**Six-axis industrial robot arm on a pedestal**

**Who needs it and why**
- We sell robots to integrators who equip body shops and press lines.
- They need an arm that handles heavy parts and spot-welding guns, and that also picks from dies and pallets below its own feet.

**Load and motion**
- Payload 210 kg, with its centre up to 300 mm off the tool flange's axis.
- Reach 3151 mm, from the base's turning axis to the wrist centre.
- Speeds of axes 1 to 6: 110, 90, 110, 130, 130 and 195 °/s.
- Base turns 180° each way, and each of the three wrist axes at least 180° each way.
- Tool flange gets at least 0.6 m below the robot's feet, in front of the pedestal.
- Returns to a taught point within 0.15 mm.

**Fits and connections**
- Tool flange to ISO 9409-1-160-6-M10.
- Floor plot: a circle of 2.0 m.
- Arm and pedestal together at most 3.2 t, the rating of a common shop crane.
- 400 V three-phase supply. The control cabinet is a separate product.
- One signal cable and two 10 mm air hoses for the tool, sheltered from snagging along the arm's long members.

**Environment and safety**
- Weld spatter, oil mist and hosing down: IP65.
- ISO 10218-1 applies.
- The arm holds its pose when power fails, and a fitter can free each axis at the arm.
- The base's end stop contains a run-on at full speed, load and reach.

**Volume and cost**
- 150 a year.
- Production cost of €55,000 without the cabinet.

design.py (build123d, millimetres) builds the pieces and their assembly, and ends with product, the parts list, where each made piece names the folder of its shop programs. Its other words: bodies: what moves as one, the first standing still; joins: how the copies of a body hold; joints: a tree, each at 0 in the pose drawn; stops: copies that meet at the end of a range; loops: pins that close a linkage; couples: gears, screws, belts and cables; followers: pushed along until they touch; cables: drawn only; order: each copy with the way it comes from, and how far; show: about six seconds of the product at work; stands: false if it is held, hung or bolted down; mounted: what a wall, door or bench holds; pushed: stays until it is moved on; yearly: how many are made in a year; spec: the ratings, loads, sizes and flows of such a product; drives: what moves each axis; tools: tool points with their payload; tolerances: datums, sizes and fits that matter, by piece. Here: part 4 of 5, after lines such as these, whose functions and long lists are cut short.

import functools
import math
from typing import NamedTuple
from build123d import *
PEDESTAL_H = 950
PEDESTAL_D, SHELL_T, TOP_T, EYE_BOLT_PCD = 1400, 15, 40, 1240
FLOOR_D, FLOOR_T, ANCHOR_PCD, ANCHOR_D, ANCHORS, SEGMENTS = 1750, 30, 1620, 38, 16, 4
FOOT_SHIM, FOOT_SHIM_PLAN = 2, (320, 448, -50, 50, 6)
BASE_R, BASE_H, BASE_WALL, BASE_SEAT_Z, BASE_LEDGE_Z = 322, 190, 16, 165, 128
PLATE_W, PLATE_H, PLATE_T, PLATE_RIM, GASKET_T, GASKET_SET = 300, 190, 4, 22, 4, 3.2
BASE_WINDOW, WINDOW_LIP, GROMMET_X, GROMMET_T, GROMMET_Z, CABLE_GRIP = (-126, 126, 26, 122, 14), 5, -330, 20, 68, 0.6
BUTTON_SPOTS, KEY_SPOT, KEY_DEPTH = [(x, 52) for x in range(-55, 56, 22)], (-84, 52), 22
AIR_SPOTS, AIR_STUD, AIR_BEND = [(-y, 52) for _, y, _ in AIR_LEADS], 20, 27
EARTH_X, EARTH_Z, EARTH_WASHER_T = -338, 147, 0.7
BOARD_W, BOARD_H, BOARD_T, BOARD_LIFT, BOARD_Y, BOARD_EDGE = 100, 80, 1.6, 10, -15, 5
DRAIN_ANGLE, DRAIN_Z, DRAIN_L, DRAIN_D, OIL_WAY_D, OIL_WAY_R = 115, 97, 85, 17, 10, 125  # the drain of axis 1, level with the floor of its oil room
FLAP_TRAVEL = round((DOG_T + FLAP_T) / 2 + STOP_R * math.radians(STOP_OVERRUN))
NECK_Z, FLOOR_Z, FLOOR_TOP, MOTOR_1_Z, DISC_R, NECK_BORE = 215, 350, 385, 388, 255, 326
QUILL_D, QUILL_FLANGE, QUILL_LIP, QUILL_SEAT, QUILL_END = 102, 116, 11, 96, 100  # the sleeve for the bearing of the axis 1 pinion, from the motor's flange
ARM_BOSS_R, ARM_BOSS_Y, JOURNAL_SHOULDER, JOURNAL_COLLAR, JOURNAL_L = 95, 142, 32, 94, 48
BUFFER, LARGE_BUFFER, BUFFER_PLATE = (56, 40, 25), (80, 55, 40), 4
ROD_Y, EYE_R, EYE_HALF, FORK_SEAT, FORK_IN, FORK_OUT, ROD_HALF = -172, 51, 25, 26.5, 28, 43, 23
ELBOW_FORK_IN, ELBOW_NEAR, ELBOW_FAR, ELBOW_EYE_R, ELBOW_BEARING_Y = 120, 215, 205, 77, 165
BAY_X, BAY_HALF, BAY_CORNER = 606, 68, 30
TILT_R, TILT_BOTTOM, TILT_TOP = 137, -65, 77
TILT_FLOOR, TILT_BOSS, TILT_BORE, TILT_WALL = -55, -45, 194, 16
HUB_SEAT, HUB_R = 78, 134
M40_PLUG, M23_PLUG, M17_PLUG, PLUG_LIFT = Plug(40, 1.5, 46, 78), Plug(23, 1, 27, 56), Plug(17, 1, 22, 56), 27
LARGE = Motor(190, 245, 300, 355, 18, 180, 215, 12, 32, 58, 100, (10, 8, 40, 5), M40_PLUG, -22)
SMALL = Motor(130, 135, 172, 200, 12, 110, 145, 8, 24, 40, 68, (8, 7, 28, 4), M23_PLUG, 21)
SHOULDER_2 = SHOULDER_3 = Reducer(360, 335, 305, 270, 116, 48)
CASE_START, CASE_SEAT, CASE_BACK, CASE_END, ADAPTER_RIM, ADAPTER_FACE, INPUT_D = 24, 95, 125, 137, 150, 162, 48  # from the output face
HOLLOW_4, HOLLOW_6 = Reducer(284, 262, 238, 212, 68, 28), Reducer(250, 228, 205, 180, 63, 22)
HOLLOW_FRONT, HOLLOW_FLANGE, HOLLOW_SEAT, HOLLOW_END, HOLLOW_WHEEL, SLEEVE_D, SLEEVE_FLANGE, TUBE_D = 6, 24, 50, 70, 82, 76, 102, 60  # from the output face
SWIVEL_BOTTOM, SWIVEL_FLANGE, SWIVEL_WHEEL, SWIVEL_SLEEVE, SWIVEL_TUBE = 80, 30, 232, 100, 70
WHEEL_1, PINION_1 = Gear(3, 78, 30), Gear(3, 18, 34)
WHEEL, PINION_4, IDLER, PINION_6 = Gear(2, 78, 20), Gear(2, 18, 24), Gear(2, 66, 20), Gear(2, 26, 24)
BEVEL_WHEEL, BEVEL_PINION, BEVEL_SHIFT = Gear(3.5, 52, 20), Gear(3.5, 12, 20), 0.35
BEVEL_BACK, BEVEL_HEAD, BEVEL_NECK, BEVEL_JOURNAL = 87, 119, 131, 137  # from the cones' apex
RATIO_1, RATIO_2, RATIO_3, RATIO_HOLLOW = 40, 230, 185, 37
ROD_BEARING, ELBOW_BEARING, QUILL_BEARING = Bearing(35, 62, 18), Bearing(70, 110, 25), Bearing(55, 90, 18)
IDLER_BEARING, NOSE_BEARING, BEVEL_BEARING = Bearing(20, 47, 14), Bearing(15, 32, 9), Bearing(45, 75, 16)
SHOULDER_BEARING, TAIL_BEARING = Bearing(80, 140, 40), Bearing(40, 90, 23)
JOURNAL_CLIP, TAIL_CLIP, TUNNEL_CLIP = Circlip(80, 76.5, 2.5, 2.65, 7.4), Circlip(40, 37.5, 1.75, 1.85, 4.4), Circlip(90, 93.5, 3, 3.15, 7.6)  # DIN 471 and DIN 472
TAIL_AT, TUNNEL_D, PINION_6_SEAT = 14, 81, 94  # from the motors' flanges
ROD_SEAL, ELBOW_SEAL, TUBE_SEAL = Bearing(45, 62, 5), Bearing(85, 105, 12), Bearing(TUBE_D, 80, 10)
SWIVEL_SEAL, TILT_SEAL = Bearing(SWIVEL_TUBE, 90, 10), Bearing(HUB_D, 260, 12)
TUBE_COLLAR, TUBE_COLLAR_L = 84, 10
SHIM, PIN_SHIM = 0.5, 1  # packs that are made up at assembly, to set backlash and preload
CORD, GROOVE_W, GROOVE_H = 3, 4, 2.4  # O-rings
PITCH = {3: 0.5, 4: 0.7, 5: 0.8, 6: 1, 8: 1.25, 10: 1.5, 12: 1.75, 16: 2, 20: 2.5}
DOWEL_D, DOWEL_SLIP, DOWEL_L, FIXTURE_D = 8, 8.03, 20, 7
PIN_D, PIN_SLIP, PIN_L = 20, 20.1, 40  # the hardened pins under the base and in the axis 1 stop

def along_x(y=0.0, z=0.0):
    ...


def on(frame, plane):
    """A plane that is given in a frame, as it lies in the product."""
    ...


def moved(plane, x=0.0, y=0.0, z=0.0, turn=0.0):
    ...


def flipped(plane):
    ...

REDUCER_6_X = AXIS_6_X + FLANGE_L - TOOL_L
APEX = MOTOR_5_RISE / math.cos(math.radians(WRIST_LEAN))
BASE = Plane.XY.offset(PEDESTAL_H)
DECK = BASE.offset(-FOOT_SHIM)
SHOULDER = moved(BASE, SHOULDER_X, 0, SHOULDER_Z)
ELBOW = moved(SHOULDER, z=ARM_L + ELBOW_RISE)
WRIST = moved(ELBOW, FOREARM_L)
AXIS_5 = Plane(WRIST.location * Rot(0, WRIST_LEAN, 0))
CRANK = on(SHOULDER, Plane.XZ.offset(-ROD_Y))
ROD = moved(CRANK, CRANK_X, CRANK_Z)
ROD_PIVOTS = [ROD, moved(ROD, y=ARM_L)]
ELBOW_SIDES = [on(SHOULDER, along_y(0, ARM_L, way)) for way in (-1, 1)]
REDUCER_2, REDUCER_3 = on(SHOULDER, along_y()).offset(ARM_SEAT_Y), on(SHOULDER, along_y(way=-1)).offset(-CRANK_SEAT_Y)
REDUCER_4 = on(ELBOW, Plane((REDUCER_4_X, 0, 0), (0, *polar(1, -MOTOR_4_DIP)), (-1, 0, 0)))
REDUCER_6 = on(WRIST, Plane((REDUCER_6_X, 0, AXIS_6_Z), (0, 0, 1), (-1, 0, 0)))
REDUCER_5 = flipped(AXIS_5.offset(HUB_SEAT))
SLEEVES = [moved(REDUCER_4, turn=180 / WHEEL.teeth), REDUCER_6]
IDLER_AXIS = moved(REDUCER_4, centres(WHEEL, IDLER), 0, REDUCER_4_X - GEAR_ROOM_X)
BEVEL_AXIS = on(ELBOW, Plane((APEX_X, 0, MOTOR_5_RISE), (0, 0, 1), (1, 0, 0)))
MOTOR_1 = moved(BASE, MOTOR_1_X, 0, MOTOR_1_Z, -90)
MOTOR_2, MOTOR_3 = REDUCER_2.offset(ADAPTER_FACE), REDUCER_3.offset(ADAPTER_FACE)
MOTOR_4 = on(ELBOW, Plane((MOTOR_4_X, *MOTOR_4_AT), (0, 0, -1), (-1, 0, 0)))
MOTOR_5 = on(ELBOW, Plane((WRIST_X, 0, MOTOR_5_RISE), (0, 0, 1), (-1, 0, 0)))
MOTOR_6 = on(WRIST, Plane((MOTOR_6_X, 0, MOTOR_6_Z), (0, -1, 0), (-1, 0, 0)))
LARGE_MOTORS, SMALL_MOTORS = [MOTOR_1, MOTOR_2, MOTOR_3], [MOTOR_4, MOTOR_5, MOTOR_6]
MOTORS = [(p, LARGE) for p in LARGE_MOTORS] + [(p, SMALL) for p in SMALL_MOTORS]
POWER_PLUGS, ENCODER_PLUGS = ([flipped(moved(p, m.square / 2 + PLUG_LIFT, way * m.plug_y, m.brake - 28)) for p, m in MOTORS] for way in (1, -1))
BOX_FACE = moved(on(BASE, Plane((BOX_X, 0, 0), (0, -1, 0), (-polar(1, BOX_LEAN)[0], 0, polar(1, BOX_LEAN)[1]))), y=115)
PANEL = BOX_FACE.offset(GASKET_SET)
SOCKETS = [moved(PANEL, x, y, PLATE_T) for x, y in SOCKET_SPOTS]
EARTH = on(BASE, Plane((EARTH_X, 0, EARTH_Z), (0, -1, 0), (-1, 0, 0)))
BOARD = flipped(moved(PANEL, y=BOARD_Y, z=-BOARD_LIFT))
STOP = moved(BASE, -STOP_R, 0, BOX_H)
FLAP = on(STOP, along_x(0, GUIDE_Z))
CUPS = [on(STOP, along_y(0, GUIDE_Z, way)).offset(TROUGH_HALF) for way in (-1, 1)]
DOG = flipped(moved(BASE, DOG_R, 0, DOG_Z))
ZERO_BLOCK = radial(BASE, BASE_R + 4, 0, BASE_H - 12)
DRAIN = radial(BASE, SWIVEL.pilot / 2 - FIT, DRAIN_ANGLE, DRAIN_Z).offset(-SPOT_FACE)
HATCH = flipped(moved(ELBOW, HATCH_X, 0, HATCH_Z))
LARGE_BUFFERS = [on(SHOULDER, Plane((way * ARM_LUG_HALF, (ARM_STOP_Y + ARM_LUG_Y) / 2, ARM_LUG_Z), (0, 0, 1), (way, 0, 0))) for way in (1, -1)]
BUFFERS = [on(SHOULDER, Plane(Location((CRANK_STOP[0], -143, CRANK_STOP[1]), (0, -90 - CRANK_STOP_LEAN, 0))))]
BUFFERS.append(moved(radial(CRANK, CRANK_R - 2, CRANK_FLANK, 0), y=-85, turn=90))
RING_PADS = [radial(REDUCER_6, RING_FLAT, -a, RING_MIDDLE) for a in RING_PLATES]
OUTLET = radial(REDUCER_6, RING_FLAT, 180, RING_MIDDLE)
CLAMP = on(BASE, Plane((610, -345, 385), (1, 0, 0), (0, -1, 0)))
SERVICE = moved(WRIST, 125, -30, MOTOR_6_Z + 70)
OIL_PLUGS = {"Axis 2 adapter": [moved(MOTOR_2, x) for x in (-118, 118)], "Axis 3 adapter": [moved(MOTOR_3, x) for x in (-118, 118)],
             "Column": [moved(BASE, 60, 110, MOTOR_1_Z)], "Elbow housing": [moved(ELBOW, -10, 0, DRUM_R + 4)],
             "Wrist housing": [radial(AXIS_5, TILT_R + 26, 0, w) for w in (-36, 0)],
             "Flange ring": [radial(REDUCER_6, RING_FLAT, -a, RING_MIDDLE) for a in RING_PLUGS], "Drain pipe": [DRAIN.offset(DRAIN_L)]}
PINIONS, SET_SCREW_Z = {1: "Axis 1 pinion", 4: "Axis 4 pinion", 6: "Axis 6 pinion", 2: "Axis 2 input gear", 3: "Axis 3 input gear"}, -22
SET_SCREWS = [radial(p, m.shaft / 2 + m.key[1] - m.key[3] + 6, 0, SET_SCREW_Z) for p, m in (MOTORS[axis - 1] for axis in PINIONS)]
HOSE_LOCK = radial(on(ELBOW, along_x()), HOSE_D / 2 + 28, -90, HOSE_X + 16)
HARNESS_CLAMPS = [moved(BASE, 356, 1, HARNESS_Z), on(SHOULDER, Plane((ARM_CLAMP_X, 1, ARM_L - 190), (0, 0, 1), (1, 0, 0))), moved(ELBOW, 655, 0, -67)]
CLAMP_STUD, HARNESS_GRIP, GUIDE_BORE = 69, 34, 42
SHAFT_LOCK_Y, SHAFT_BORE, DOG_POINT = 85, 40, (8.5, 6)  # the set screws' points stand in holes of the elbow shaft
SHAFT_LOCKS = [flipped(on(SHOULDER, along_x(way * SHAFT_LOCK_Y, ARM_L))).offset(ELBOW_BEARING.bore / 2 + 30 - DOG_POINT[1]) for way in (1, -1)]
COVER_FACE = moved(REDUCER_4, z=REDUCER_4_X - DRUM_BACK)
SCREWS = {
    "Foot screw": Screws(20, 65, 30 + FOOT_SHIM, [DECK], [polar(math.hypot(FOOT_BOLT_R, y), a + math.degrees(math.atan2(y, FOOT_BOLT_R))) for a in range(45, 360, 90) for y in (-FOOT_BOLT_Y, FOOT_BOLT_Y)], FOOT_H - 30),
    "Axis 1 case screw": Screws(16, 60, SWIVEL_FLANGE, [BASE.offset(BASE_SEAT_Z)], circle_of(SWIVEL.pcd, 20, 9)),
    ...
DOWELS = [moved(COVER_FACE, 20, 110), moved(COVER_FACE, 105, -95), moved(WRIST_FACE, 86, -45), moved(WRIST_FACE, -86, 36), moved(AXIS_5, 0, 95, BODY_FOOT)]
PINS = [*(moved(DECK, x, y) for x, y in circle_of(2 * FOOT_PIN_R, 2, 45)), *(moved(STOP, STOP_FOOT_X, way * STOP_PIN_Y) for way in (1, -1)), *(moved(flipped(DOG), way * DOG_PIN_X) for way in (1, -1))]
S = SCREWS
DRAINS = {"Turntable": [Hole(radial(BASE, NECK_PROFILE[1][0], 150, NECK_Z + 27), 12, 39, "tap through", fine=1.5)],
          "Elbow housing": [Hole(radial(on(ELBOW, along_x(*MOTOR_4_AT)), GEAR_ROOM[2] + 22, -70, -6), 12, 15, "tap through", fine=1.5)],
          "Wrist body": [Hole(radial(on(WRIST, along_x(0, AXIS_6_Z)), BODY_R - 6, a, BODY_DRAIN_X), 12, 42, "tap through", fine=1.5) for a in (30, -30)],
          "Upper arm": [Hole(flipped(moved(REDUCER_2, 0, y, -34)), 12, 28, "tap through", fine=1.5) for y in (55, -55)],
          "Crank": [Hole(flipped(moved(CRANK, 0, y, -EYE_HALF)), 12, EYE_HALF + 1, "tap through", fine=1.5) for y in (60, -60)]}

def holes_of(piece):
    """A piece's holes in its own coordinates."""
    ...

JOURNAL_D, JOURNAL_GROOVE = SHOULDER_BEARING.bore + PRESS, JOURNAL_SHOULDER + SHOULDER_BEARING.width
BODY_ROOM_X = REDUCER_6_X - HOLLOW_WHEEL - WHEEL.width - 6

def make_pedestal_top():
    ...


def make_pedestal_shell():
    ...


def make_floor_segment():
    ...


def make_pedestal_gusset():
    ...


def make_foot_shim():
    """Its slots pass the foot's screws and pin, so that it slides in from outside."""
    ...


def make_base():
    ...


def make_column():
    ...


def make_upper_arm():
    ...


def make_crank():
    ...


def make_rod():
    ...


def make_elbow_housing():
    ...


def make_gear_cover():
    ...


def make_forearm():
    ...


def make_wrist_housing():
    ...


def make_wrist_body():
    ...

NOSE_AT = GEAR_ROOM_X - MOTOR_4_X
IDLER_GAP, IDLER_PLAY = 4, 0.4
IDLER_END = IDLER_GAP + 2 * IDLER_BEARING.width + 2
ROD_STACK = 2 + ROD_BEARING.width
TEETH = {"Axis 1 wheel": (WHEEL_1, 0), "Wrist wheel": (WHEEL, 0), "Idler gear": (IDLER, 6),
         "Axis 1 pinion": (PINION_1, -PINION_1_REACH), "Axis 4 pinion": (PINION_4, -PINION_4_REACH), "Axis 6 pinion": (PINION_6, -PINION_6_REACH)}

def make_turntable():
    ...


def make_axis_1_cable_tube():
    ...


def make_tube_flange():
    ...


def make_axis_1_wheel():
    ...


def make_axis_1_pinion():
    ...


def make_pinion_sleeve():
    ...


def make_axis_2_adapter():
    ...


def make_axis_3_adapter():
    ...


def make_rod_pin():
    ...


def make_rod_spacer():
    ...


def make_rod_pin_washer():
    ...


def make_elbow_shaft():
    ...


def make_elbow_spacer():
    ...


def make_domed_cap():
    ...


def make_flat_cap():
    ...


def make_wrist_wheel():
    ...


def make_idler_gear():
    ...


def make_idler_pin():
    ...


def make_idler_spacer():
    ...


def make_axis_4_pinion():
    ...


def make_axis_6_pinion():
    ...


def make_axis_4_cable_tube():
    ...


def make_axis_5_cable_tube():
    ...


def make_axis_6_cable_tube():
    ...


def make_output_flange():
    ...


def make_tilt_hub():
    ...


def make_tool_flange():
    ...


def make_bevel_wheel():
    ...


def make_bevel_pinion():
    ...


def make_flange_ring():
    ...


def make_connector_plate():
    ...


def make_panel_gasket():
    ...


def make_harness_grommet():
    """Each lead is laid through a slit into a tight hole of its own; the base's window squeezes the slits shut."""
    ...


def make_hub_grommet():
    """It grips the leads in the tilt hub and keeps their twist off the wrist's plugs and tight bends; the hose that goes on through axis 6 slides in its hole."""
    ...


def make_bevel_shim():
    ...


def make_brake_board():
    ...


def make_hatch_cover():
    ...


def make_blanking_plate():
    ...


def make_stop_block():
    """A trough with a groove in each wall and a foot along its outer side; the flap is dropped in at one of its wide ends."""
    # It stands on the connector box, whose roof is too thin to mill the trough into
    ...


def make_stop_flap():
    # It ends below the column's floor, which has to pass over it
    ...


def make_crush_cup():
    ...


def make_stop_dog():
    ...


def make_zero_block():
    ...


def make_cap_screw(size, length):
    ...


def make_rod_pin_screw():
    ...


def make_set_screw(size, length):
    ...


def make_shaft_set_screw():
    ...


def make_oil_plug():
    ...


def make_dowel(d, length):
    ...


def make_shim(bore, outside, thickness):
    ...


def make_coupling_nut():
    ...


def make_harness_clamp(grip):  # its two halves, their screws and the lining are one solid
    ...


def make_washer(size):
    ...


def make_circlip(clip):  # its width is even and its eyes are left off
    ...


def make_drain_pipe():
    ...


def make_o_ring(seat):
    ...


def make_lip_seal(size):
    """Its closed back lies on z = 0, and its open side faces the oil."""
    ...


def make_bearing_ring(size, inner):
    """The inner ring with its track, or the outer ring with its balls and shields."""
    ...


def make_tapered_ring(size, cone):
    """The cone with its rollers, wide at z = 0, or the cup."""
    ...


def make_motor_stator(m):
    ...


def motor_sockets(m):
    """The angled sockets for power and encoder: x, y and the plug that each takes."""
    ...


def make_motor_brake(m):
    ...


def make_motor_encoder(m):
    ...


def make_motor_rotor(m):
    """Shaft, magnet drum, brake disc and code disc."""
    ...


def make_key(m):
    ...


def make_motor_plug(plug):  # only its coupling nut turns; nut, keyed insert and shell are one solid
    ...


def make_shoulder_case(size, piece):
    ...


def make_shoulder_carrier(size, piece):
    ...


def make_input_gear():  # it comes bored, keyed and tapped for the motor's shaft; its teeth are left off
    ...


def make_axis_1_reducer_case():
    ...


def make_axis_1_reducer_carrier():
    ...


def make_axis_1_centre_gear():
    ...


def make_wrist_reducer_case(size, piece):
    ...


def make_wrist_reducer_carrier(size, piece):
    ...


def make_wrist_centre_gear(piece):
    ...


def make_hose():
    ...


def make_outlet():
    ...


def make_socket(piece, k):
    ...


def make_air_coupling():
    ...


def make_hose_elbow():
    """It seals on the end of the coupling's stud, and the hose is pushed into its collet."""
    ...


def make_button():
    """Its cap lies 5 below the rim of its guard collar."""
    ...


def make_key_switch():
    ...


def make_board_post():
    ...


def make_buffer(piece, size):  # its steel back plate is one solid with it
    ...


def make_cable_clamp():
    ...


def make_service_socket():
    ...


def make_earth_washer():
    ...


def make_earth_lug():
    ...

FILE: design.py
# ================================================================ Assembly
def at(plane, z=0.0):
    return plane.offset(z).location


def screws(name):
    s = SCREWS[name]
    return [at(p) * make_cap_screw(s.size, s.length) for p in s.seats()]


def washers(name):
    s = SCREWS[name]
    return at_each(s.seats(), make_washer(s.size), -s.washer)


def at_each(planes, part, z=0.0):
    return [at(p, z) * part for p in planes]


ROD_FACES = [side for p in ROD_PIVOTS for side in (flipped(p), p)]
IDLER_RINGS = [IDLER_AXIS.offset(IDLER_GAP), IDLER_AXIS.offset(IDLER_END - IDLER_BEARING.width)]
PINION_RINGS, TAIL_RING = [flipped(BEVEL_AXIS).offset(BEVEL_JOURNAL), MOTOR_6.offset(-PINION_6_SEAT)], flipped(MOTOR_5).offset(TAIL_AT)
TUBE_SEALS = [COVER_FACE, REDUCER_6.offset(REDUCER_6_X - BODY_ROOM_X), REDUCER_5.offset(HUB_SEAT - TILT_BOSS)]
GUSSETS = [on(moved(Plane.XY, turn=a), Plane((PEDESTAL_D / 2 - SHELL_T - 0.05, SHELL_T / 2, PEDESTAL_H - FOOT_SHIM - TOP_T), (1, 0, 0), (0, -1, 0))) for a in range(45, 360, 90)]

if __name__ == "__main__":
    assembly = Compound(children=[
        *at_each([moved(Plane.XY, turn=45 + 360 * k / SEGMENTS) for k in range(SEGMENTS)], make_floor_segment()),  # Floor segment
        *at_each([Plane.XY, moved(Plane.XY, turn=180)], make_pedestal_shell()),  # Pedestal shell
        *at_each(GUSSETS, make_pedestal_gusset()),  # Pedestal gusset
        at(DECK) * make_pedestal_top(),  # Pedestal top-1
        *at_each([moved(DECK, turn=a) for a in range(45, 360, 90)], make_foot_shim()),  # Foot shim
        at(BASE) * make_base(),  # Base-1
        at(PANEL) * make_connector_plate(),  # Connector plate-1
        at(BOX_FACE) * make_panel_gasket(),  # Panel gasket-1
        at(on(BASE, along_x()), GROMMET_X) * make_harness_grommet(),  # Harness grommet-1
        at(BOARD) * make_brake_board(),  # Brake board-1
        *at_each(S["Board screw"].seats(), make_board_post(), -BOARD_T),  # Board post
        at(SOCKETS[0]) * make_socket("Socket", 0),  # Socket-1
        at(SOCKETS[1]) * make_socket("Power socket", 1),  # Power socket-1
        *at_each([moved(PANEL, x, y) for x, y in BUTTON_SPOTS], make_button(), PLATE_T),  # Brake button
        at(moved(PANEL, *KEY_SPOT), PLATE_T) * make_key_switch(),  # Key switch-1
        *at_each([moved(PANEL, x, y) for x, y in AIR_SPOTS], make_air_coupling(), PLATE_T),  # Air coupling
        *at_each([flipped(moved(PANEL, x, y)) for x, y in AIR_SPOTS], make_coupling_nut()),  # Coupling nut
        *at_each([flipped(moved(PANEL, x, y)) for x, y in AIR_SPOTS], make_hose_elbow()),  # Hose elbow
        at(STOP) * make_stop_block(),  # Stop block-1
        at(FLAP) * make_stop_flap(),  # Stop flap-1
        *at_each(CUPS, make_crush_cup()),  # Crush cup
        at(DOG) * make_stop_dog(),  # Stop dog-1
        at(ZERO_BLOCK) * make_zero_block(),  # Zero block-1
        *at_each(PINS, make_dowel(PIN_D, PIN_L), -PIN_L / 2),  # Locating pin
        at(BASE) * make_axis_1_reducer_case(),  # Axis 1 reducer case-1
        at(BASE) * make_axis_1_reducer_carrier(),  # Axis 1 reducer carrier-1
        at(BASE) * make_axis_1_centre_gear(),  # Axis 1 centre gear-1
        at(DRAIN) * make_drain_pipe(),  # Drain pipe-1
        at(BASE) * make_axis_1_cable_tube(),  # Axis 1 cable tube-1
        at(BASE) * make_tube_flange(),  # Tube flange-1
        at(BASE, SWIVEL_BOTTOM + 6) * make_o_ring(SWIVEL_SLEEVE + 1),  # Tube flange O-ring-1
        at(flipped(BASE), -MOTOR_1_Z) * make_lip_seal(SWIVEL_SEAL),  # Axis 1 tube seal-1
        at(BASE, SWIVEL_WHEEL) * make_axis_1_wheel(),  # Axis 1 wheel-1
        at(MOTOR_1) * make_axis_1_pinion(),  # Axis 1 pinion-1
        at(MOTOR_1) * make_pinion_sleeve(),  # Pinion sleeve-1
        at(MOTOR_1, -QUILL_SEAT) * make_bearing_ring(QUILL_BEARING, True),  # Sleeve bearing inner ring-1
        at(MOTOR_1, -QUILL_SEAT) * make_bearing_ring(QUILL_BEARING, False),  # Sleeve bearing outer ring-1
        at(BASE) * make_turntable(),  # Turntable-1
        at(BASE) * make_column(),  # Column-1
        *at_each(LARGE_MOTORS, make_motor_stator(LARGE)),  # Large motor stator
        *at_each(LARGE_MOTORS, make_motor_rotor(LARGE)),  # Large motor rotor
        *at_each(LARGE_MOTORS, make_motor_brake(LARGE)),  # Large motor brake
        *at_each(LARGE_MOTORS, make_motor_encoder(LARGE)),  # Large motor encoder
        *at_each(LARGE_MOTORS, make_key(LARGE)),  # Large key
        *at_each(SMALL_MOTORS, make_motor_stator(SMALL)),  # Small motor stator
        *at_each(SMALL_MOTORS, make_motor_rotor(SMALL)),  # Small motor rotor
        *at_each(SMALL_MOTORS, make_motor_brake(SMALL)),  # Small motor brake
        *at_each(SMALL_MOTORS, make_motor_encoder(SMALL)),  # Small motor encoder
        *at_each(SMALL_MOTORS, make_key(SMALL)),  # Small key
        *at_each(POWER_PLUGS[:3], make_motor_plug(LARGE.plug)),  # Large motor plug
        *at_each(POWER_PLUGS[3:], make_motor_plug(SMALL.plug)),  # Motor plug
        *at_each(ENCODER_PLUGS, make_motor_plug(M17_PLUG)),  # Encoder plug
        *at_each(SET_SCREWS, make_set_screw(6, 6)),  # Pinion set screw
        at(REDUCER_2) * make_shoulder_case(SHOULDER_2, "Axis 2 reducer case"),  # Axis 2 reducer case-1
        at(REDUCER_2) * make_shoulder_carrier(SHOULDER_2, "Axis 2 reducer carrier"),  # Axis 2 reducer carrier-1
        at(MOTOR_2) * make_input_gear(),  # Axis 2 input gear-1
        at(REDUCER_2, CASE_BACK + 6) * make_o_ring(SHOULDER_2.pilot),  # Axis 2 O-ring-1
        at(REDUCER_2) * make_axis_2_adapter(),  # Axis 2 adapter-1
        at(REDUCER_3) * make_shoulder_case(SHOULDER_3, "Axis 3 reducer case"),  # Axis 3 reducer case-1
        at(REDUCER_3) * make_shoulder_carrier(SHOULDER_3, "Axis 3 reducer carrier"),  # Axis 3 reducer carrier-1
        at(MOTOR_3) * make_input_gear(),  # Axis 3 input gear-1
        at(REDUCER_3, CASE_BACK + 6) * make_o_ring(SHOULDER_3.pilot),  # Axis 3 O-ring-1
        at(REDUCER_3) * make_axis_3_adapter(),  # Axis 3 adapter-1
        at(SHOULDER) * make_upper_arm(),  # Upper arm-1
        *at_each(BUFFERS, make_buffer("Buffer", BUFFER)),  # Buffer
        *at_each(LARGE_BUFFERS, make_buffer("Large buffer", LARGE_BUFFER)),  # Large buffer
        at(CRANK) * make_crank(),  # Crank-1
        at(flipped(CRANK), JOURNAL_SHOULDER) * make_bearing_ring(SHOULDER_BEARING, True),  # Shoulder bearing inner ring-1
        at(flipped(CRANK), JOURNAL_SHOULDER) * make_bearing_ring(SHOULDER_BEARING, False),  # Shoulder bearing outer ring-1
        at(flipped(CRANK), JOURNAL_GROOVE) * make_circlip(JOURNAL_CLIP),  # Journal circlip-1
        at(ROD) * make_rod(),  # Rod-1
        *at_each(ROD_FACES, make_tapered_ring(ROD_BEARING, False), -ROD_STACK),  # Rod bearing cup
        *at_each(ROD_FACES, make_tapered_ring(ROD_BEARING, True), -ROD_STACK),  # Rod bearing cone
        *at_each(ROD_FACES, make_lip_seal(ROD_SEAL), -EYE_HALF),  # Rod seal
        *at_each(ROD_PIVOTS, make_rod_pin()),  # Rod pin
        *at_each(ROD_PIVOTS, make_rod_spacer()),  # Rod spacer
        *at_each(ROD_PIVOTS, make_shim(25, 35, PIN_SHIM), -FORK_OUT),  # Rod pin shim
        *at_each(map(flipped, ROD_PIVOTS), make_rod_pin_washer(), FORK_OUT),  # Rod pin washer
        *at_each(map(flipped, ROD_PIVOTS), make_rod_pin_screw(), FORK_OUT + 8),  # Rod pin screw
        at(ELBOW) * make_elbow_housing(),  # Elbow housing-1
        at(ELBOW_SIDES[0]) * make_elbow_shaft(),  # Elbow shaft-1
        *at_each(SHAFT_LOCKS, make_shaft_set_screw()),  # Shaft set screw
        *at_each(ELBOW_SIDES, make_elbow_spacer()),  # Elbow spacer
        *at_each(ELBOW_SIDES, make_lip_seal(ELBOW_SEAL), ELBOW_FORK_IN + 4),  # Elbow seal
        *at_each(ELBOW_SIDES, make_tapered_ring(ELBOW_BEARING, True), ELBOW_BEARING_Y),  # Elbow bearing cone
        *at_each(ELBOW_SIDES, make_tapered_ring(ELBOW_BEARING, False), ELBOW_BEARING_Y),  # Elbow bearing cup
        at(S["Elbow cap screw"].planes[0]) * make_domed_cap(),  # Domed cap-1
        at(S["Elbow cap screw"].planes[1]) * make_flat_cap(),  # Flat cap-1
        at(ELBOW_SIDES[1], ELBOW_BEARING_Y + ELBOW_BEARING.width) * make_shim(90, 110, SHIM),  # Elbow shim-1
        at(REDUCER_4) * make_wrist_reducer_case(HOLLOW_4, "Axis 4 reducer case"),  # Axis 4 reducer case-1
        at(REDUCER_4) * make_wrist_reducer_carrier(HOLLOW_4, "Axis 4 reducer carrier"),  # Axis 4 reducer carrier-1
        at(SLEEVES[0]) * make_wrist_centre_gear("Axis 4 centre gear"),  # Axis 4 centre gear-1
        at(REDUCER_4, HOLLOW_SEAT + 10) * make_o_ring(HOLLOW_4.pilot),  # Axis 4 O-ring-1
        at(REDUCER_6) * make_wrist_reducer_case(HOLLOW_6, "Axis 6 reducer case"),  # Axis 6 reducer case-1
        at(REDUCER_6) * make_wrist_reducer_carrier(HOLLOW_6, "Axis 6 reducer carrier"),  # Axis 6 reducer carrier-1
        at(SLEEVES[1]) * make_wrist_centre_gear("Axis 6 centre gear"),  # Axis 6 centre gear-1
        at(REDUCER_6, HOLLOW_SEAT + 10) * make_o_ring(HOLLOW_6.pilot),  # Axis 6 O-ring-1
        *at_each([REDUCER_4, REDUCER_6, REDUCER_5], make_o_ring(TUBE_COLLAR), TUBE_COLLAR_L / 2),  # Collar O-ring
        *at_each(SLEEVES, make_wrist_wheel(), HOLLOW_WHEEL),  # Wrist wheel
        at(REDUCER_4) * make_axis_4_cable_tube(),  # Axis 4 cable tube-1
        at(IDLER_AXIS) * make_idler_gear(),  # Idler gear-1
        at(IDLER_AXIS) * make_idler_pin(),  # Idler pin-1
        at(IDLER_AXIS) * make_idler_spacer(),  # Idler spacer-1
        at(IDLER_AXIS, IDLER_GAP + IDLER_BEARING.width) * make_shim(20, 28, 2),  # Idler shim-1
        *at_each(IDLER_RINGS, make_bearing_ring(IDLER_BEARING, True)),  # Idler bearing inner ring
        *at_each(IDLER_RINGS, make_bearing_ring(IDLER_BEARING, False)),  # Idler bearing outer ring
        at(MOTOR_4) * make_axis_4_pinion(),  # Axis 4 pinion-1
        at(MOTOR_4, -NOSE_AT - NOSE_BEARING.width) * make_bearing_ring(NOSE_BEARING, True),  # Nose bearing inner ring-1
        at(MOTOR_4, -NOSE_AT - NOSE_BEARING.width) * make_bearing_ring(NOSE_BEARING, False),  # Nose bearing outer ring-1
        at(ELBOW) * make_gear_cover(),  # Gear cover-1
        *at_each(map(flipped, TUBE_SEALS), make_lip_seal(TUBE_SEAL), -TUBE_SEAL.width),  # Tube seal
        at(ELBOW) * make_hose(),  # Hose-1
        at(HOSE_LOCK) * make_set_screw(12, 30),  # Hose set screw-1
        at(REDUCER_4) * make_output_flange(),  # Output flange-1
        at(ELBOW) * make_forearm(),  # Forearm-1
        at(ELBOW) * make_wrist_housing(),  # Wrist housing-1
        *at_each(DOWELS, make_dowel(DOWEL_D, DOWEL_L), -DOWEL_L / 2),  # Dowel
        at(REDUCER_5) * make_wrist_reducer_case(HOLLOW_6, "Axis 5 reducer case"),  # Axis 5 reducer case-1
        at(REDUCER_5) * make_wrist_reducer_carrier(HOLLOW_6, "Axis 5 reducer carrier"),  # Axis 5 reducer carrier-1
        at(REDUCER_5) * make_wrist_centre_gear("Axis 5 centre gear"),  # Axis 5 centre gear-1
        at(REDUCER_5, HOLLOW_SEAT + 10) * make_o_ring(HOLLOW_6.pilot),  # Axis 5 O-ring-1
        at(REDUCER_5) * make_axis_5_cable_tube(),  # Axis 5 cable tube-1
        at(BEVEL_AXIS) * make_bevel_pinion(),  # Bevel pinion-1
        *at_each(PINION_RINGS, make_bearing_ring(BEVEL_BEARING, True)),  # Pinion bearing inner ring
        *at_each(PINION_RINGS, make_bearing_ring(BEVEL_BEARING, False)),  # Pinion bearing outer ring
        at(TAIL_RING) * make_bearing_ring(TAIL_BEARING, True),  # Tail bearing inner ring-1
        at(TAIL_RING) * make_bearing_ring(TAIL_BEARING, False),  # Tail bearing outer ring-1
        *at_each([TAIL_RING.offset(TAIL_BEARING.width), flipped(TAIL_RING)], make_circlip(TAIL_CLIP)),  # Pinion circlip
        at(flipped(TAIL_RING)) * make_circlip(TUNNEL_CLIP),  # Housing circlip-1
        at(AXIS_5, APEX) * make_bevel_wheel(),  # Bevel wheel-1

        at(REDUCER_5, HOLLOW_WHEEL) * make_bevel_shim(),  # Bevel shim-1
        at(AXIS_5) * make_tilt_hub(),  # Tilt hub-1
        at(AXIS_5, HUB_SEAT) * make_hub_grommet(),  # Hub grommet-1
        at(flipped(AXIS_5), -TILT_TOP) * make_lip_seal(TILT_SEAL),  # Tilt seal-1
        at(HATCH) * make_hatch_cover(),  # Hatch cover-1
        at(WRIST) * make_wrist_body(),  # Wrist body-1
        at(MOTOR_6) * make_axis_6_pinion(),  # Axis 6 pinion-1
        at(REDUCER_6) * make_axis_6_cable_tube(),  # Axis 6 cable tube-1
        at(REDUCER_6) * make_tool_flange(),  # Tool flange-1
        at(REDUCER_6) * make_flange_ring(),  # Flange ring-1
        *at_each(RING_PADS, make_blanking_plate()),  # Blanking plate
        at(OUTLET) * make_outlet(),  # Outlet-1
        *at_each([p for planes in OIL_PLUGS.values() for p in planes], make_oil_plug()),  # Screw plug
        *at_each([h.mouth for holes in DRAINS.values() for h in holes], make_set_screw(12, 10), -0.5),  # Taper plug
        at(CLAMP) * make_cable_clamp(),  # Cable clamp-1
        *at_each(HARNESS_CLAMPS[:2], make_harness_clamp(HARNESS_GRIP)),  # Harness clamp
        at(HARNESS_CLAMPS[2]) * make_harness_clamp(GUIDE_BORE),  # Forearm clamp-1
        at(SERVICE) * make_service_socket(),  # Service socket-1
        at(EARTH, EARTH_WASHER_T) * make_earth_lug(),  # Earth lug-1
        at(EARTH) * make_earth_washer(),  # Toothed washer-1
        *screws("Earth screw"),  # Earth screw
        *screws("Foot screw"),  # Foot screw
        *screws("Axis 1 case screw"),  # Axis 1 case screw
        *screws("Axis 1 tube screw"),  # Axis 1 tube screw
        *screws("Axis 1 wheel screw"),  # Axis 1 wheel screw
        *screws("Column screw"),  # Column screw
        *screws("Large motor screw"),  # Large motor screw
        *screws("Arm screw"),  # Arm screw
        *screws("Crank screw"),  # Crank screw
        *screws("Axis 2 ring screw"),  # Axis 2 ring screw
        *screws("Axis 3 ring screw"),  # Axis 3 ring screw
        *screws("Elbow cap screw"),  # Elbow cap screw
        *screws("Axis 4 case screw"),  # Axis 4 case screw
        *screws("Axis 5 case screw"),  # Axis 5 case screw
        *screws("Axis 6 case screw"),  # Axis 6 case screw
        *screws("Wrist wheel screw"),  # Wrist wheel screw
        *screws("Axis 4 output screw"),  # Axis 4 output screw
        *screws("Axis 5 output screw"),  # Axis 5 output screw
        *screws("Axis 6 output screw"),  # Axis 6 output screw
        *screws("Gear cover screw"),  # Gear cover screw
        *screws("Small motor screw"),  # Small motor screw
        *screws("Forearm screw"),  # Forearm screw
        *washers("Forearm screw"),  # Forearm washer
        *screws("Wrist screw"),  # Wrist screw
        *washers("Wrist screw"),  # Wrist washer
        *screws("Bevel wheel screw"),  # Bevel wheel screw
        *screws("Wrist body screw"),  # Wrist body screw
        *washers("Wrist body screw"),  # Wrist body washer
        *screws("Hatch screw"),  # Hatch screw
        *screws("Flange ring screw"),  # Flange ring screw
        *screws("Blanking plate screw"),  # Blanking plate screw
        *screws("Panel screw"),  # Panel screw
        *screws("Socket screw"),  # Socket screw
        *screws("Board screw"),  # Board screw
        *screws("Stop block screw"),  # Stop block screw
        *screws("Crush cup screw"),  # Crush cup screw
        *screws("Dog screw"),  # Dog screw
        *screws("Zero block screw"),  # Zero block screw
        *screws("Buffer screw"),  # Buffer screw
        *screws("Large buffer screw"),  # Large buffer screw
        *screws("Clamp screw"),  # Clamp screw
    ])


# ================================================================ Product
def n(name, *numbers):
    return [f"{name}-{k}" for k in numbers or (1,)]


def one(*names):
    return [name if name[-1].isdigit() and "-" in name[-3:] else f"{name}-1" for name in names]


def set_of(name, *which):
    """The copies of a screw pattern: all, or those on the planes named."""
    s = SCREWS[name]
    return n(name, *[k * len(s.spots) + i + 1 for k in which or range(len(s.planes)) for i in range(len(s.spots))])


def washer_of(screw):
    return screw.replace("screw", "washer")


def washers_of(name):
    return [washer_of(screw) for screw in set_of(name)]


def made(name, material, finish):
    return name, {"folder": name.lower().replace(" ", "_"), "material": material, "finish": finish}


def thread(male, d, pitch, start, end):
    return {"male": male, "d": d, "pitch": pitch, "from": list(start), "to": list(end)}


def bought(name, what, grams=None, finish="steel", material="steel", threads=()):
    tapped = [thread(False, h.d, h.pitch, h.mouth.origin, h.mouth.offset(-h.depth).origin) for h in holes_of(name) if "tap" in h.kind] + list(threads)
    return name, {"bought": what, "finish": finish, "material": material, **({"grams": grams} if grams else {}), **({"threads": tapped} if tapped else {})}


def stud(d, pitch, length):
    return [thread(True, d, pitch, (0, 0, 0), (0, 0, -length))]


def motor_pieces(size, what, m, grams):
    sockets = [thread(False, plug.thread, plug.pitch, (x, y, m.brake - 28), (x, y, m.brake - 15)) for x, y, plug in motor_sockets(m)]
    return [bought(f"{size} motor stator", what, grams[0], BLACK), bought(f"{size} motor rotor", what, grams[1]),
            bought(f"{size} motor brake", what, grams[2], BLACK, threads=sockets), bought(f"{size} motor encoder", what, grams[3], BLACK, "aluminium"),
            bought(f"{size} key", "parallel key DIN 6885 A {}x{}x{}".format(*m.key))]


def o_ring(name, seat):
    return name, {"bought": f"ORING {round(seat - 2 * GROOVE_H)}x{CORD}", "material": "rubber FKM"}


def seal(name, size):
    return bought(name, "radial lip seal FKM {}x{}x{}".format(*size), None, "black rubber", "rubber FKM")


def circlip(name, clip):
    return name, {"bought": f"circlip DIN {471 if clip.groove < clip.seat else 472} {clip.seat}x{clip.thickness}", "finish": DARK, "material": "spring steel", "flexible": clip.thickness < 3}


SILVER, BLACK, DARK = "#c9cbcd paint", "#1e1e20 paint", "blackened steel"
IRON, A356, S235, C45, CASE_STEEL, ALLOY_STEEL, ALU = "ductile iron", "aluminium A356", "mild steel S235", "steel C45", "case-hardening steel 16MnCr5", "alloy steel 42CrMo4", "aluminium 6061-T6"
# The motors give their rated power at 2000 and 3000 rpm; the speeds named are their top speeds.
# The reducers are robot makers' variants of the classes named, with flanges and ratios of their own
# Those of axes 2, 3 and 4 are shorter and slimmer than the catalogue's, and weigh 70, 70 and 24 kg where the catalogue's weigh about 102, 102 and 45
LARGE_NAME = "AC servo motor 190 mm, 400 V 8 kW, 38 N m, 3600 rpm, with shaft oil seal, 24 V spring brake 60 N m and multi-turn absolute encoder"
SMALL_NAME = "AC servo motor 130 mm, 400 V 3 kW, 10 N m, 4000 rpm, with shaft oil seal, 24 V spring brake 15 N m and multi-turn absolute encoder"
SWIVEL_NAME = f"hollow cycloidal reducer RV-500C class, {RATIO_1}:1, 4900 N m, with angular contact main bearings, output seal and drain port"
SHOULDER_2_NAME = f"cycloidal reducer RV-700N class, {RATIO_2}:1, 7000 N m, with angular contact main bearings and output seal"
SHOULDER_3_NAME = f"cycloidal reducer RV-700N class, {RATIO_3}:1, 7000 N m, with angular contact main bearings and output seal"
HOLLOW_4_NAME = f"hollow cycloidal reducer F2C-C55 class, {RATIO_HOLLOW}:1, 1960 N m, with angular contact main bearings and output seal"
HOLLOW_6_NAME = f"hollow cycloidal reducer RV-120C class, {RATIO_HOLLOW}:1, 1176 N m, with angular contact main bearings and output seal"

PIECES = dict([
    *[made(name, S235, "#29292b paint") for name in ("Floor segment", "Pedestal shell", "Pedestal gusset", "Pedestal top")],
    *[made(name, IRON, SILVER) for name in ("Base", "Turntable", "Column", "Upper arm", "Crank", "Elbow housing")],
    *[made(name, A356, SILVER) for name in ("Rod", "Gear cover", "Forearm", "Wrist housing", "Wrist body")],
    *[made(name, CASE_STEEL, "steel") for name in (*TEETH, "Bevel wheel", "Bevel pinion")],
    *[made(name, ALLOY_STEEL, "steel") for name in ("Rod pin", "Elbow shaft", "Idler pin")],
    *[made(name, S235, "steel") for name in ("Axis 1 cable tube", "Tube flange")],
    *[made(name, C45, "steel") for name in ("Axis 4 cable tube", "Axis 5 cable tube", "Axis 6 cable tube", "Rod spacer", "Elbow spacer", "Idler spacer", "Pinion sleeve")],
    *[made(name, C45, SILVER) for name in ("Axis 2 adapter", "Axis 3 adapter", "Output flange", "Tilt hub")],
    *[made(name, C45, DARK) for name in ("Zero block", "Flat cap", "Rod pin washer")],
    made("Stop block", C45, "zinc steel"), made("Stop flap", ALLOY_STEEL, "zinc steel"), made("Stop dog", ALLOY_STEEL, DARK), made("Crush cup", S235, "zinc steel"),
    made("Tool flange", ALLOY_STEEL, DARK), made("Domed cap", ALU, SILVER), made("Flange ring", ALU, BLACK),
    made("Connector plate", S235, SILVER), made("Hatch cover", "aluminium 5052-H32", SILVER), made("Blanking plate", "aluminium 5052-H32", "aluminium"), made("Brake board", "FR4", "green plastic"),
    *[made(name, "rubber HNBR", "black rubber") for name in ("Panel gasket", "Harness grommet", "Hub grommet")], made("Bevel shim", "brass C260", "brass"), made("Foot shim", "stainless steel 304", "steel"),
    *motor_pieces("Large", LARGE_NAME, LARGE, (21000, 10500, 5000, 900)),
    *motor_pieces("Small", SMALL_NAME, SMALL, (4800, 2700, 1500, 350)),
    bought("Axis 1 reducer case", SWIVEL_NAME, 74000, DARK), bought("Axis 1 reducer carrier", SWIVEL_NAME, 86000), bought("Axis 1 centre gear", SWIVEL_NAME, 3800),
    bought("Axis 2 reducer case", SHOULDER_2_NAME, 22000, DARK), bought("Axis 2 reducer carrier", SHOULDER_2_NAME, 48000), bought("Axis 2 input gear", SHOULDER_2_NAME, 400),
    bought("Axis 3 reducer case", SHOULDER_3_NAME, 22000, DARK), bought("Axis 3 reducer carrier", SHOULDER_3_NAME, 48000), bought("Axis 3 input gear", SHOULDER_3_NAME, 400),
    bought("Axis 4 reducer case", HOLLOW_4_NAME, 8000, DARK), bought("Axis 4 reducer carrier", HOLLOW_4_NAME, 14500), bought("Axis 4 centre gear", HOLLOW_4_NAME, 1100),
    bought("Axis 5 reducer case", HOLLOW_6_NAME, 6500, DARK), bought("Axis 5 reducer carrier", HOLLOW_6_NAME, 10000), bought("Axis 5 centre gear", HOLLOW_6_NAME, 1100),
    bought("Axis 6 reducer case", HOLLOW_6_NAME, 6500, DARK), bought("Axis 6 reducer carrier", HOLLOW_6_NAME, 10000), bought("Axis 6 centre gear", HOLLOW_6_NAME, 1100),
    bought("Rod bearing cup", "tapered roller bearing 32007 X, 35x62x18", 80), bought("Rod bearing cone", "tapered roller bearing 32007 X, 35x62x18", 150),
    bought("Elbow bearing cup", "tapered roller bearing 32014 X, 70x110x25", 290), bought("Elbow bearing cone", "tapered roller bearing 32014 X, 70x110x25", 560),
    *[bought(f"Sleeve bearing {ring} ring", "ball bearing 6011-2RS, 55x90x18", 195) for ring in ("inner", "outer")],
    *[bought(f"Pinion bearing {ring} ring", "ball bearing 6009-2RS, 45x75x16", 125) for ring in ("inner", "outer")],
    *[bought(f"Tail bearing {ring} ring", "ball bearing 6308-2RS, 40x90x23", grams) for ring, grams in (("inner", 170), ("outer", 460))],
    *[bought(f"Shoulder bearing {ring} ring", "sealed spherical roller bearing BS2-2216-2RS, 80x140x40", grams) for ring, grams in (("inner", 700), ("outer", 1700))],
    *[(f"{name} bearing {ring} ring", {"bought": f"BEARING {size}"}) for name, size in (("Idler", 6204), ("Nose", 6002)) for ring in ("inner", "outer")],
    seal("Rod seal", ROD_SEAL), seal("Elbow seal", ELBOW_SEAL), seal("Tube seal", TUBE_SEAL), seal("Tilt seal", TILT_SEAL), seal("Axis 1 tube seal", SWIVEL_SEAL),
    o_ring("Axis 2 O-ring", SHOULDER_2.pilot), o_ring("Axis 3 O-ring", SHOULDER_3.pilot), o_ring("Axis 5 O-ring", HOLLOW_6.pilot),
    o_ring("Axis 4 O-ring", HOLLOW_4.pilot), o_ring("Axis 6 O-ring", HOLLOW_6.pilot), o_ring("Collar O-ring", TUBE_COLLAR), o_ring("Tube flange O-ring", SWIVEL_SLEEVE + 1),
    bought("Large motor plug", "keyed M40 power plug, 3 + PE + 2 contacts, 630 V 70 A", 420, "chrome", "brass", stud(*M40_PLUG[:2], 10)),
    bought("Motor plug", "keyed M23 power plug, 3 + PE + 2 contacts, 630 V 30 A", 110, "chrome", "brass", stud(*M23_PLUG[:2], 10)),
    bought("Encoder plug", "keyed M17 signal plug, 8 contacts, 60 V 3.6 A", 55, "chrome", "brass", stud(*M17_PLUG[:2], 10)),
    bought("Socket", "keyed flange socket, bayonet size 32, 55 signal contacts of 13 A, with its hood", 420, "chrome", "aluminium"),
    bought("Power socket", "keyed flange socket, bayonet size 40, 630 V, 9 contacts of 46 A, 16 of 22 A and a leading earth, with its hood", 650, "chrome", "aluminium"),
    bought("Brake button", "sealed push button M12 with guard collar, 24 V 2 A", 14, "chrome", "brass", stud(12, 1, 13)),
    bought("Key switch", "sealed key switch M16, 24 V 8 A, spring return to off", 35, "chrome", "brass", stud(16, 1, KEY_DEPTH)),
    bought("Air coupling", "quick air coupling M12x1", 70, "chrome", "brass", stud(12, 1, AIR_STUD)),
    bought("Hose elbow", "swivel push-in elbow, female M12x1, for 10 mm hose", 35, "chrome", "brass", [thread(False, 12, 1, (0, 0, AIR_STUD - PLATE_T - 8), (0, 0, AIR_STUD - PLATE_T))]),
    bought("Board post", "hexagon spacer M3x10, male and female", 2, "brass", "brass", [thread(True, 3, 0.5, (0, 0, -BOARD_LIFT), (0, 0, -BOARD_LIFT - PLATE_T)), thread(False, 3, 0.5, (0, 0, 0), (0, 0, -7))]),
    *[bought(name, "polyurethane stop buffer {}x{}x{} on a steel plate".format(*size), grams, "black plastic", "TPU") for name, size, grams in (("Buffer", BUFFER, 120), ("Large buffer", LARGE_BUFFER, 320))],
    bought("Cable clamp", "twin clamp DIN 3015-3, 13 and 8", 30, "black plastic", "PP"),
    bought("Service socket", "tool service block with an M12 socket, 24 V 4 A, and a push-in air port", 60, "black plastic", "PA6"),
    bought("Earth lug", "ring terminal DIN 46234 6-6, protective earth", 3, "chrome", "copper"),
    bought("Toothed washer", "toothed lock washer DIN 6798 A 6.4", None, "zinc steel"),
    bought("Hose", "polyamide conduit, 92 mm, 290 long", 420, "black plastic", "PA6"),
    bought("Outlet", "conduit elbow fitting M25x1.5, 90 degrees", 260, "black plastic", "PA6", stud(25, 1.5, 11)),
    bought("Screw plug", "screw plug DIN 908 M12x1.5 with sealing ring", 12, "zinc steel", threads=stud(12, 1.5, 10)),
    bought("Drain pipe", f"extension nipple M12x1.5, male and female, {DRAIN_L} long, with sealing ring", 105, "zinc steel", threads=stud(12, 1.5, 10) + [thread(False, 12, 1.5, (0, 0, DRAIN_L), (0, 0, DRAIN_L - 13))]),
    bought("Taper plug", "taper plug DIN 906 M12x1.5", 6, "zinc steel", threads=stud(12, 1.5, 10)),
    *[bought(name, what, grams, "zinc steel", threads=[thread(True, 8, PITCH[8], (0, 0, -40), (0, 0, -CLAMP_STUD))])
      for name, what, grams in (("Harness clamp", "rubber-lined pipe clamp 32-36 with M8 stud", 85), ("Forearm clamp", f"sliding pipe clamp {GUIDE_BORE} with smooth polyamide liner and M8 stud", 75))],
    bought("Rod pin shim", "shim ring DIN 988 25x35x1"), bought("Elbow shim", "shim ring DIN 988 90x110x0.5"), bought("Idler shim", "support ring DIN 988 S 20x28x2"),
    ("Coupling nut", {"bought": "ISO4035 M12x1"}), ("Hose set screw", {"bought": "ISO4026 M12x30"}),
    ("Locating pin", {"bought": f"ISO8734 {PIN_D}x{PIN_L}"}), ("Dowel", {"bought": f"ISO2338 {DOWEL_D}x{DOWEL_L}"}),
    *[(washer_of(name), {"bought": f"ISO7089 M{s.size}"}) for name, s in SCREWS.items() if s.washer],  # 300 HV
    circlip("Journal circlip", JOURNAL_CLIP), circlip("Pinion circlip", TAIL_CLIP), circlip("Housing circlip", TUNNEL_CLIP),
    ("Rod pin screw", {"bought": "ISO10642 M10x25"}), ("Pinion set screw", {"bought": "ISO4026 M6x6"}),
    bought("Shaft set screw", "dog point set screw ISO 4028 M12x30", threads=stud(12, PITCH[12], 30 - DOG_POINT[1])),
    *[(name, {"bought": f"ISO4762 M{s.size}x{s.length}"}) for name, s in SCREWS.items()],  # class 12.9
])


def motor_name(axis):
    return ("Large", axis) if axis <= 3 else ("Small", axis - 3)


def motor_case(axis):
    size, k = motor_name(axis)
    return [f"{size} motor {part}-{k}" for part in ("stator", "brake", "encoder")]


def motor_shaft(axis):
    size, k = motor_name(axis)
    return [f"{size} motor rotor-{k}", f"{size} key-{k}"]


def motor_plugs(axis):
    size, k = motor_name(axis)
    return n("Large motor plug" if size == "Large" else "Motor plug", k) + n("Encoder plug", axis)


def rod_eye(k):
    return n("Rod bearing cup", 2 * k - 1, 2 * k) + n("Rod seal", 2 * k - 1, 2 * k)


def rod_fork(k):
    return n("Rod bearing cone", 2 * k - 1, 2 * k) + [f"{name}-{k}" for name in ("Rod pin", "Rod spacer", "Rod pin shim", "Rod pin washer", "Rod pin screw")]


BODIES = {
    "base": one("Base"),
    "stop flap": one("Stop flap"),
    "column": one("Column", "Turntable", "Axis 1 reducer carrier", "Axis 1 cable tube", "Tube flange", "Tube flange O-ring", "Axis 1 tube seal", "Pinion sleeve", "Sleeve bearing outer ring", "Locating pin-5", "Locating pin-6",
                  "Taper plug-1", "Harness clamp-1", "Stop dog", "Cable clamp", "Axis 2 reducer case", "Axis 3 reducer case", "Axis 2 adapter", "Axis 3 adapter", "Axis 2 O-ring", "Axis 3 O-ring")
    + [c for axis in (1, 2, 3) for c in motor_case(axis) + motor_plugs(axis)] + n("Screw plug", 1, 2, 3, 4, 5) + set_of("Clamp screw", 0)
    + [c for name in ("Axis 1 tube screw", "Column screw", "Large motor screw", "Axis 2 ring screw", "Axis 3 ring screw", "Dog screw") for c in set_of(name)],
    "axis 1 wheel": one("Axis 1 wheel", "Axis 1 centre gear") + set_of("Axis 1 wheel screw"),
    "rotor 1": motor_shaft(1) + one("Axis 1 pinion", "Pinion set screw-1", "Sleeve bearing inner ring"),
    "rotor 2": motor_shaft(2) + one("Axis 2 input gear", "Pinion set screw-4"),
    "rotor 3": motor_shaft(3) + one("Axis 3 input gear", "Pinion set screw-5"),
    "upper arm": one("Upper arm", "Axis 2 reducer carrier", "Shoulder bearing outer ring", "Elbow shaft", "Harness clamp-2", "Buffer-1") + n("Taper plug", 5, 6) + [c for name in ("Shaft set screw", "Elbow spacer", "Elbow bearing cone", "Large buffer") for c in n(name, 1, 2)]
    + set_of("Arm screw") + set_of("Buffer screw", 0) + set_of("Large buffer screw"),
    "crank": one("Crank", "Axis 3 reducer carrier", "Shoulder bearing inner ring", "Journal circlip", "Buffer-2") + n("Taper plug", 7, 8) + rod_eye(1) + set_of("Crank screw") + set_of("Buffer screw", 1),
    "rod": one("Rod") + rod_fork(1) + rod_eye(2),
    "elbow": one("Elbow housing", "Gear cover", "Domed cap", "Flat cap", "Axis 4 reducer case", "Axis 4 O-ring", "Idler pin", "Idler spacer", "Idler shim", "Nose bearing outer ring", "Tube seal-1", "Hose", "Hose set screw", "Elbow shim", "Screw plug-6", "Taper plug-2")
    + rod_fork(2) + n("Elbow seal", 1, 2) + n("Elbow bearing cup", 1, 2) + n("Idler bearing inner ring", 1, 2) + n("Dowel", 1, 2) + motor_case(4) + motor_plugs(4)
    + set_of("Elbow cap screw") + set_of("Axis 4 case screw") + set_of("Gear cover screw") + set_of("Small motor screw", 0),
    "axis 4 wheel": one("Wrist wheel-1", "Axis 4 centre gear") + set_of("Wrist wheel screw", 0),
    "idler": one("Idler gear") + n("Idler bearing outer ring", 1, 2),
    "rotor 4": motor_shaft(4) + one("Axis 4 pinion", "Pinion set screw-2", "Nose bearing inner ring"),
    "forearm": one("Forearm", "Output flange", "Axis 4 reducer carrier", "Axis 4 cable tube", "Collar O-ring-1", "Forearm clamp", "Wrist housing", "Axis 5 reducer case", "Axis 5 O-ring", "Pinion bearing outer ring", "Tilt seal", "Tube seal-3", "Hatch cover",
                   "Tail bearing outer ring", "Housing circlip")
    + n("Dowel", 3, 4) + n("Screw plug", 7, 8) + motor_case(5) + motor_plugs(5) + set_of("Small motor screw", 2) + washers_of("Forearm screw") + washers_of("Wrist screw")
    + [c for name in ("Axis 4 output screw", "Forearm screw", "Wrist screw", "Axis 5 case screw", "Hatch screw") for c in set_of(name)],
    "axis 5 wheel": one("Bevel wheel", "Bevel shim", "Axis 5 centre gear") + set_of("Bevel wheel screw"),
    "rotor 5": motor_shaft(5) + one("Bevel pinion", "Pinion bearing inner ring", "Tail bearing inner ring") + n("Pinion circlip", 1, 2),
    "wrist": one("Wrist body", "Tilt hub", "Hub grommet", "Axis 5 reducer carrier", "Axis 5 cable tube", "Collar O-ring-3", "Dowel-5", "Axis 6 reducer case", "Axis 6 O-ring", "Pinion bearing outer ring-2", "Tube seal-2", "Service socket", "Taper plug-3", "Taper plug-4") + motor_case(6) + motor_plugs(6)
    + set_of("Axis 5 output screw") + set_of("Wrist body screw") + washers_of("Wrist body screw") + set_of("Axis 6 case screw") + set_of("Small motor screw", 1) + set_of("Clamp screw", 1),
    "axis 6 wheel": one("Wrist wheel-2", "Axis 6 centre gear") + set_of("Wrist wheel screw", 1),
    "rotor 6": motor_shaft(6) + one("Axis 6 pinion", "Pinion set screw-3", "Pinion bearing inner ring-2"),
    "flange": one("Tool flange", "Flange ring", "Axis 6 reducer carrier", "Axis 6 cable tube", "Collar O-ring-2", "Outlet") + n("Blanking plate", 1, 2, 3) + n("Screw plug", 9, 10)
    + set_of("Axis 6 output screw") + set_of("Flange ring screw") + set_of("Blanking plate screw"),
}

# MAG welds
WELDS = ([(f"Floor segment-{k}", f"Floor segment-{k % SEGMENTS + 1}") for k in range(1, SEGMENTS + 1)] + [("Pedestal shell-1", "Pedestal shell-2")]
         + [(f"Pedestal shell-{k}", f"Floor segment-{s}") for k, below in ((1, (4, 1, 2)), (2, (2, 3, 4))) for s in below] + [(f"Pedestal shell-{k}", "Pedestal top-1") for k in (1, 2)]
         + [(f"Pedestal gusset-{k}", other) for k in range(1, 5) for other in ("Pedestal top-1", f"Pedestal shell-{(k + 1) // 2}")])
# Lip seals and dowels are drawn at their nominal size; their oversize is the catalogue's
PRESSED = {
    "Pedestal top-1": n("Locating pin", 1, 2), "Base-1": one("Harness grommet") + n("Locating pin", 3, 4), "Stop dog-1": n("Locating pin", 5, 6), "Tube flange-1": one("Axis 1 cable tube"),
    "Column-1": one("Pinion sleeve", "Axis 1 tube seal"), "Axis 1 pinion-1": one("Sleeve bearing inner ring"), "Tilt hub-1": one("Dowel-5", "Hub grommet"),
    "Crank-1": rod_eye(1) + one("Shoulder bearing inner ring"), "Rod-1": rod_eye(2), "Idler gear-1": n("Idler bearing outer ring", 1, 2),
    "Elbow housing-1": n("Elbow seal", 1, 2) + n("Dowel", 1, 2) + one("Nose bearing outer ring"), "Gear cover-1": one("Tube seal-1"),
    "Wrist housing-1": one("Tilt seal", "Tube seal-3") + n("Dowel", 3, 4), "Bevel pinion-1": one("Pinion bearing inner ring", "Tail bearing inner ring"),
    "Axis 6 pinion-1": one("Pinion bearing inner ring-2"), "Wrist body-1": one("Tube seal-2"),
}


def hinge(name, carrier, moves, plane, span=None, way=1, **more):
    return {"name": name, "type": "hinge", "on": carrier, "moves": moves, "at": list(plane.origin), "axis": list(plane.z_dir * way), **({"range": list(span)} if span else {}), **more}


# The controller also keeps axis 3 minus axis 2 within -50 and 68 degrees, with buffers at -54 and 72, and the tool off the pedestal; the ranges stand here as if each were free
JOINTS = [
    hinge("axis 1", "base", "column", BASE.offset(BASE_SEAT_Z), (-180, 180)),
    hinge("axis 2", "column", "upper arm", REDUCER_2.offset(CASE_START), (-50, 170)),
    hinge("axis 3", "column", "crank", REDUCER_3.offset(CASE_START), (-68.7, 198), -1),
    hinge("elbow pivot", "upper arm", "elbow", ELBOW_SIDES[1]),
    hinge("rod pivot", "crank", "rod", ROD, way=-1),
    hinge("axis 4", "elbow", "forearm", REDUCER_4, (-200, 200), -1),
    hinge("axis 5", "forearm", "wrist", REDUCER_5, (-200, 200), -1),
    hinge("axis 6", "wrist", "flange", REDUCER_6, (-200, 200), -1),
    {"name": "stop flap", "type": "slide", "on": "base", "moves": "stop flap", "at": list(FLAP.origin), "axis": [0, 1, 0], "range": [-FLAP_TRAVEL, FLAP_TRAVEL]},
    hinge("axis 1 wheel", "column", "axis 1 wheel", BASE.offset(SWIVEL_WHEEL)),
    hinge("axis 4 wheel", "elbow", "axis 4 wheel", REDUCER_4.offset(HOLLOW_WHEEL), way=-1),
    hinge("idler", "elbow", "idler", IDLER_AXIS, way=-1),
    hinge("axis 5 wheel", "forearm", "axis 5 wheel", REDUCER_5.offset(HOLLOW_WHEEL), way=-1),
    hinge("axis 6 wheel", "wrist", "axis 6 wheel", REDUCER_6.offset(HOLLOW_WHEEL), way=-1),
    *[hinge(f"rotor {k + 1}", carrier, f"rotor {k + 1}", MOTORS[k][0], way=way) for k, (carrier, way) in enumerate((("column", 1), ("column", 1), ("column", -1), ("elbow", -1), ("forearm", -1), ("wrist", -1)))],
]


def couple(follows, drive, ratio, a, b, unit=False):
    return {"follows": follows, "drive": drive, "ratio": ratio, "between": one(a, b), **({"unit": True} if unit else {})}


COUPLES = [
    couple("axis 1 wheel", "axis 1", RATIO_1, "Axis 1 centre gear", "Axis 1 reducer carrier", True),
    couple("rotor 1", "axis 1 wheel", -WHEEL_1.teeth / PINION_1.teeth, "Axis 1 pinion", "Axis 1 wheel"),
    couple("rotor 2", "axis 2", RATIO_2, "Axis 2 input gear", "Axis 2 reducer carrier", True),
    couple("rotor 3", "axis 3", RATIO_3, "Axis 3 input gear", "Axis 3 reducer carrier", True),
    couple("axis 4 wheel", "axis 4", RATIO_HOLLOW, "Axis 4 centre gear", "Axis 4 reducer carrier", True),
    couple("idler", "axis 4 wheel", -WHEEL.teeth / IDLER.teeth, "Idler gear", "Wrist wheel-1"),
    couple("rotor 4", "idler", -IDLER.teeth / PINION_4.teeth, "Axis 4 pinion", "Idler gear"),
    couple("axis 5 wheel", "axis 5", RATIO_HOLLOW, "Axis 5 centre gear", "Axis 5 reducer carrier", True),
    couple("rotor 5", "axis 5 wheel", -BEVEL_WHEEL.teeth / BEVEL_PINION.teeth, "Bevel pinion", "Bevel wheel"),
    couple("axis 6 wheel", "axis 6", RATIO_HOLLOW, "Axis 6 centre gear", "Axis 6 reducer carrier", True),
    couple("rotor 6", "axis 6 wheel", -WHEEL.teeth / PINION_6.teeth, "Axis 6 pinion", "Wrist wheel-2"),
]


def put(what, way, travel):
    """A step of the order; the way is a plane's z or a vector."""
    way = way.z_dir if isinstance(way, Plane) else Vector(way)
    copies = what if isinstance(what, list) else [what] if what[0] == "@" else one(what)
    return {"put": copies, "from": list(way * math.copysign(1, travel)), "travel": abs(travel)}


def drive_in(name, *which):
    s = SCREWS[name]
    return [put(set_of(name, k), s.planes[k], s.length + s.sunk + 2) for k in which or range(len(s.planes))]


def with_washer(screw, path):
    """The washer goes on to its screw first, and both are handed in along a path."""
    way = Vector(path[0]).normalized()
    return [{"group": screw.lower(), "steps": [{"put": [screw]}, put(washer_of(screw), way, -50)]}, {"put": ["@" + screw.lower()], "path": path}]


def one_by_one(name, travel):
    return [step for screw in set_of(name) for step in with_washer(screw, [list(SCREWS[name].planes[0].z_dir * travel)])]


def wrist_screw_steps():
    """The upper screws are handed in through the side windows and the lower ones through the bay, behind its floor; the driver comes in line from behind."""
    spots = [ELBOW.to_local_coords(p.origin) for p in SCREWS["Wrist screw"].seats()]
    through_window = lambda p: [[-47, 0, 0], [0, 0, 25 - p.Z], [-20, 0, 0], [0, p.Y, 0]]
    through_bay = lambda p: [[-245, 0, 0], [0, 0, 260]]
    return [step for screw, p in zip(set_of("Wrist screw"), spots) for step in with_washer(screw, (through_window if abs(p.Y) > BAY_HALF else through_bay)(p))]


def drains_in(piece):
    every = [(name, h) for name, holes in DRAINS.items() for h in holes]
    return [put(f"Taper plug-{k}", h.mouth, 15) for k, (name, h) in enumerate(every, 1) if name == piece]


def plug_in(piece):
    every = [p for planes in OIL_PLUGS.values() for p in planes]
    return [put(f"Screw plug-{every.index(p) + 1}", p, 15) for p in OIL_PLUGS[piece]]


def motor_group(axis, bearing=()):
    plane = MOTORS[axis - 1][0]
    steps = [{"put": motor_case(axis) + motor_shaft(axis)[:1]}, put(motor_shaft(axis)[1], plane.x_dir, 20)]
    if axis in PINIONS:
        steps += [put(PINIONS[axis], plane, -70), put(f"Pinion set screw-{list(PINIONS).index(axis) + 1}", plane.x_dir, 12)]
    if bearing:  # it is pressed on over the pinion's hub first
        steps[2:3] = [{"group": f"pinion {axis}", "steps": [{"put": one(PINIONS[axis])}, put(bearing, plane, 170)]}, put(f"@pinion {axis}", plane, -70)]
    return {"group": f"motor {axis}", "steps": steps}


def shoulder_steps(axis, plane, link_screw):
    return [put(one(f"Axis {axis} reducer case", f"Axis {axis} reducer carrier"), plane, 340), *drive_in(link_screw), put(f"Axis {axis} O-ring", plane, 40),
            put(f"Axis {axis} adapter", plane, 200), *drive_in(f"Axis {axis} ring screw"), *plug_in(f"Axis {axis} adapter"),
            motor_group(axis), put(f"@motor {axis}", plane, 240), *drive_in("Large motor screw", axis - 1)]


def eye_group(link, k):
    plane, steps = ROD_PIVOTS[k - 1], [{"put": one(link)}]
    for number, way in ((2 * k - 1, 40), (2 * k, -40)):
        steps += [put(n("Rod bearing cup", number) + n("Rod bearing cone", number), plane, way), put(f"Rod seal-{number}", plane, way)]
    return {"group": link.lower(), "steps": steps + [put(f"Rod spacer-{k}", plane, -20)]}


def pin_steps(k):
    return [put(f"Rod pin-{k}", ROD, 95), put(f"Rod pin shim-{k}", ROD, -20), put(f"Rod pin washer-{k}", ROD, -20), put(f"Rod pin screw-{k}", ROD, -30)]
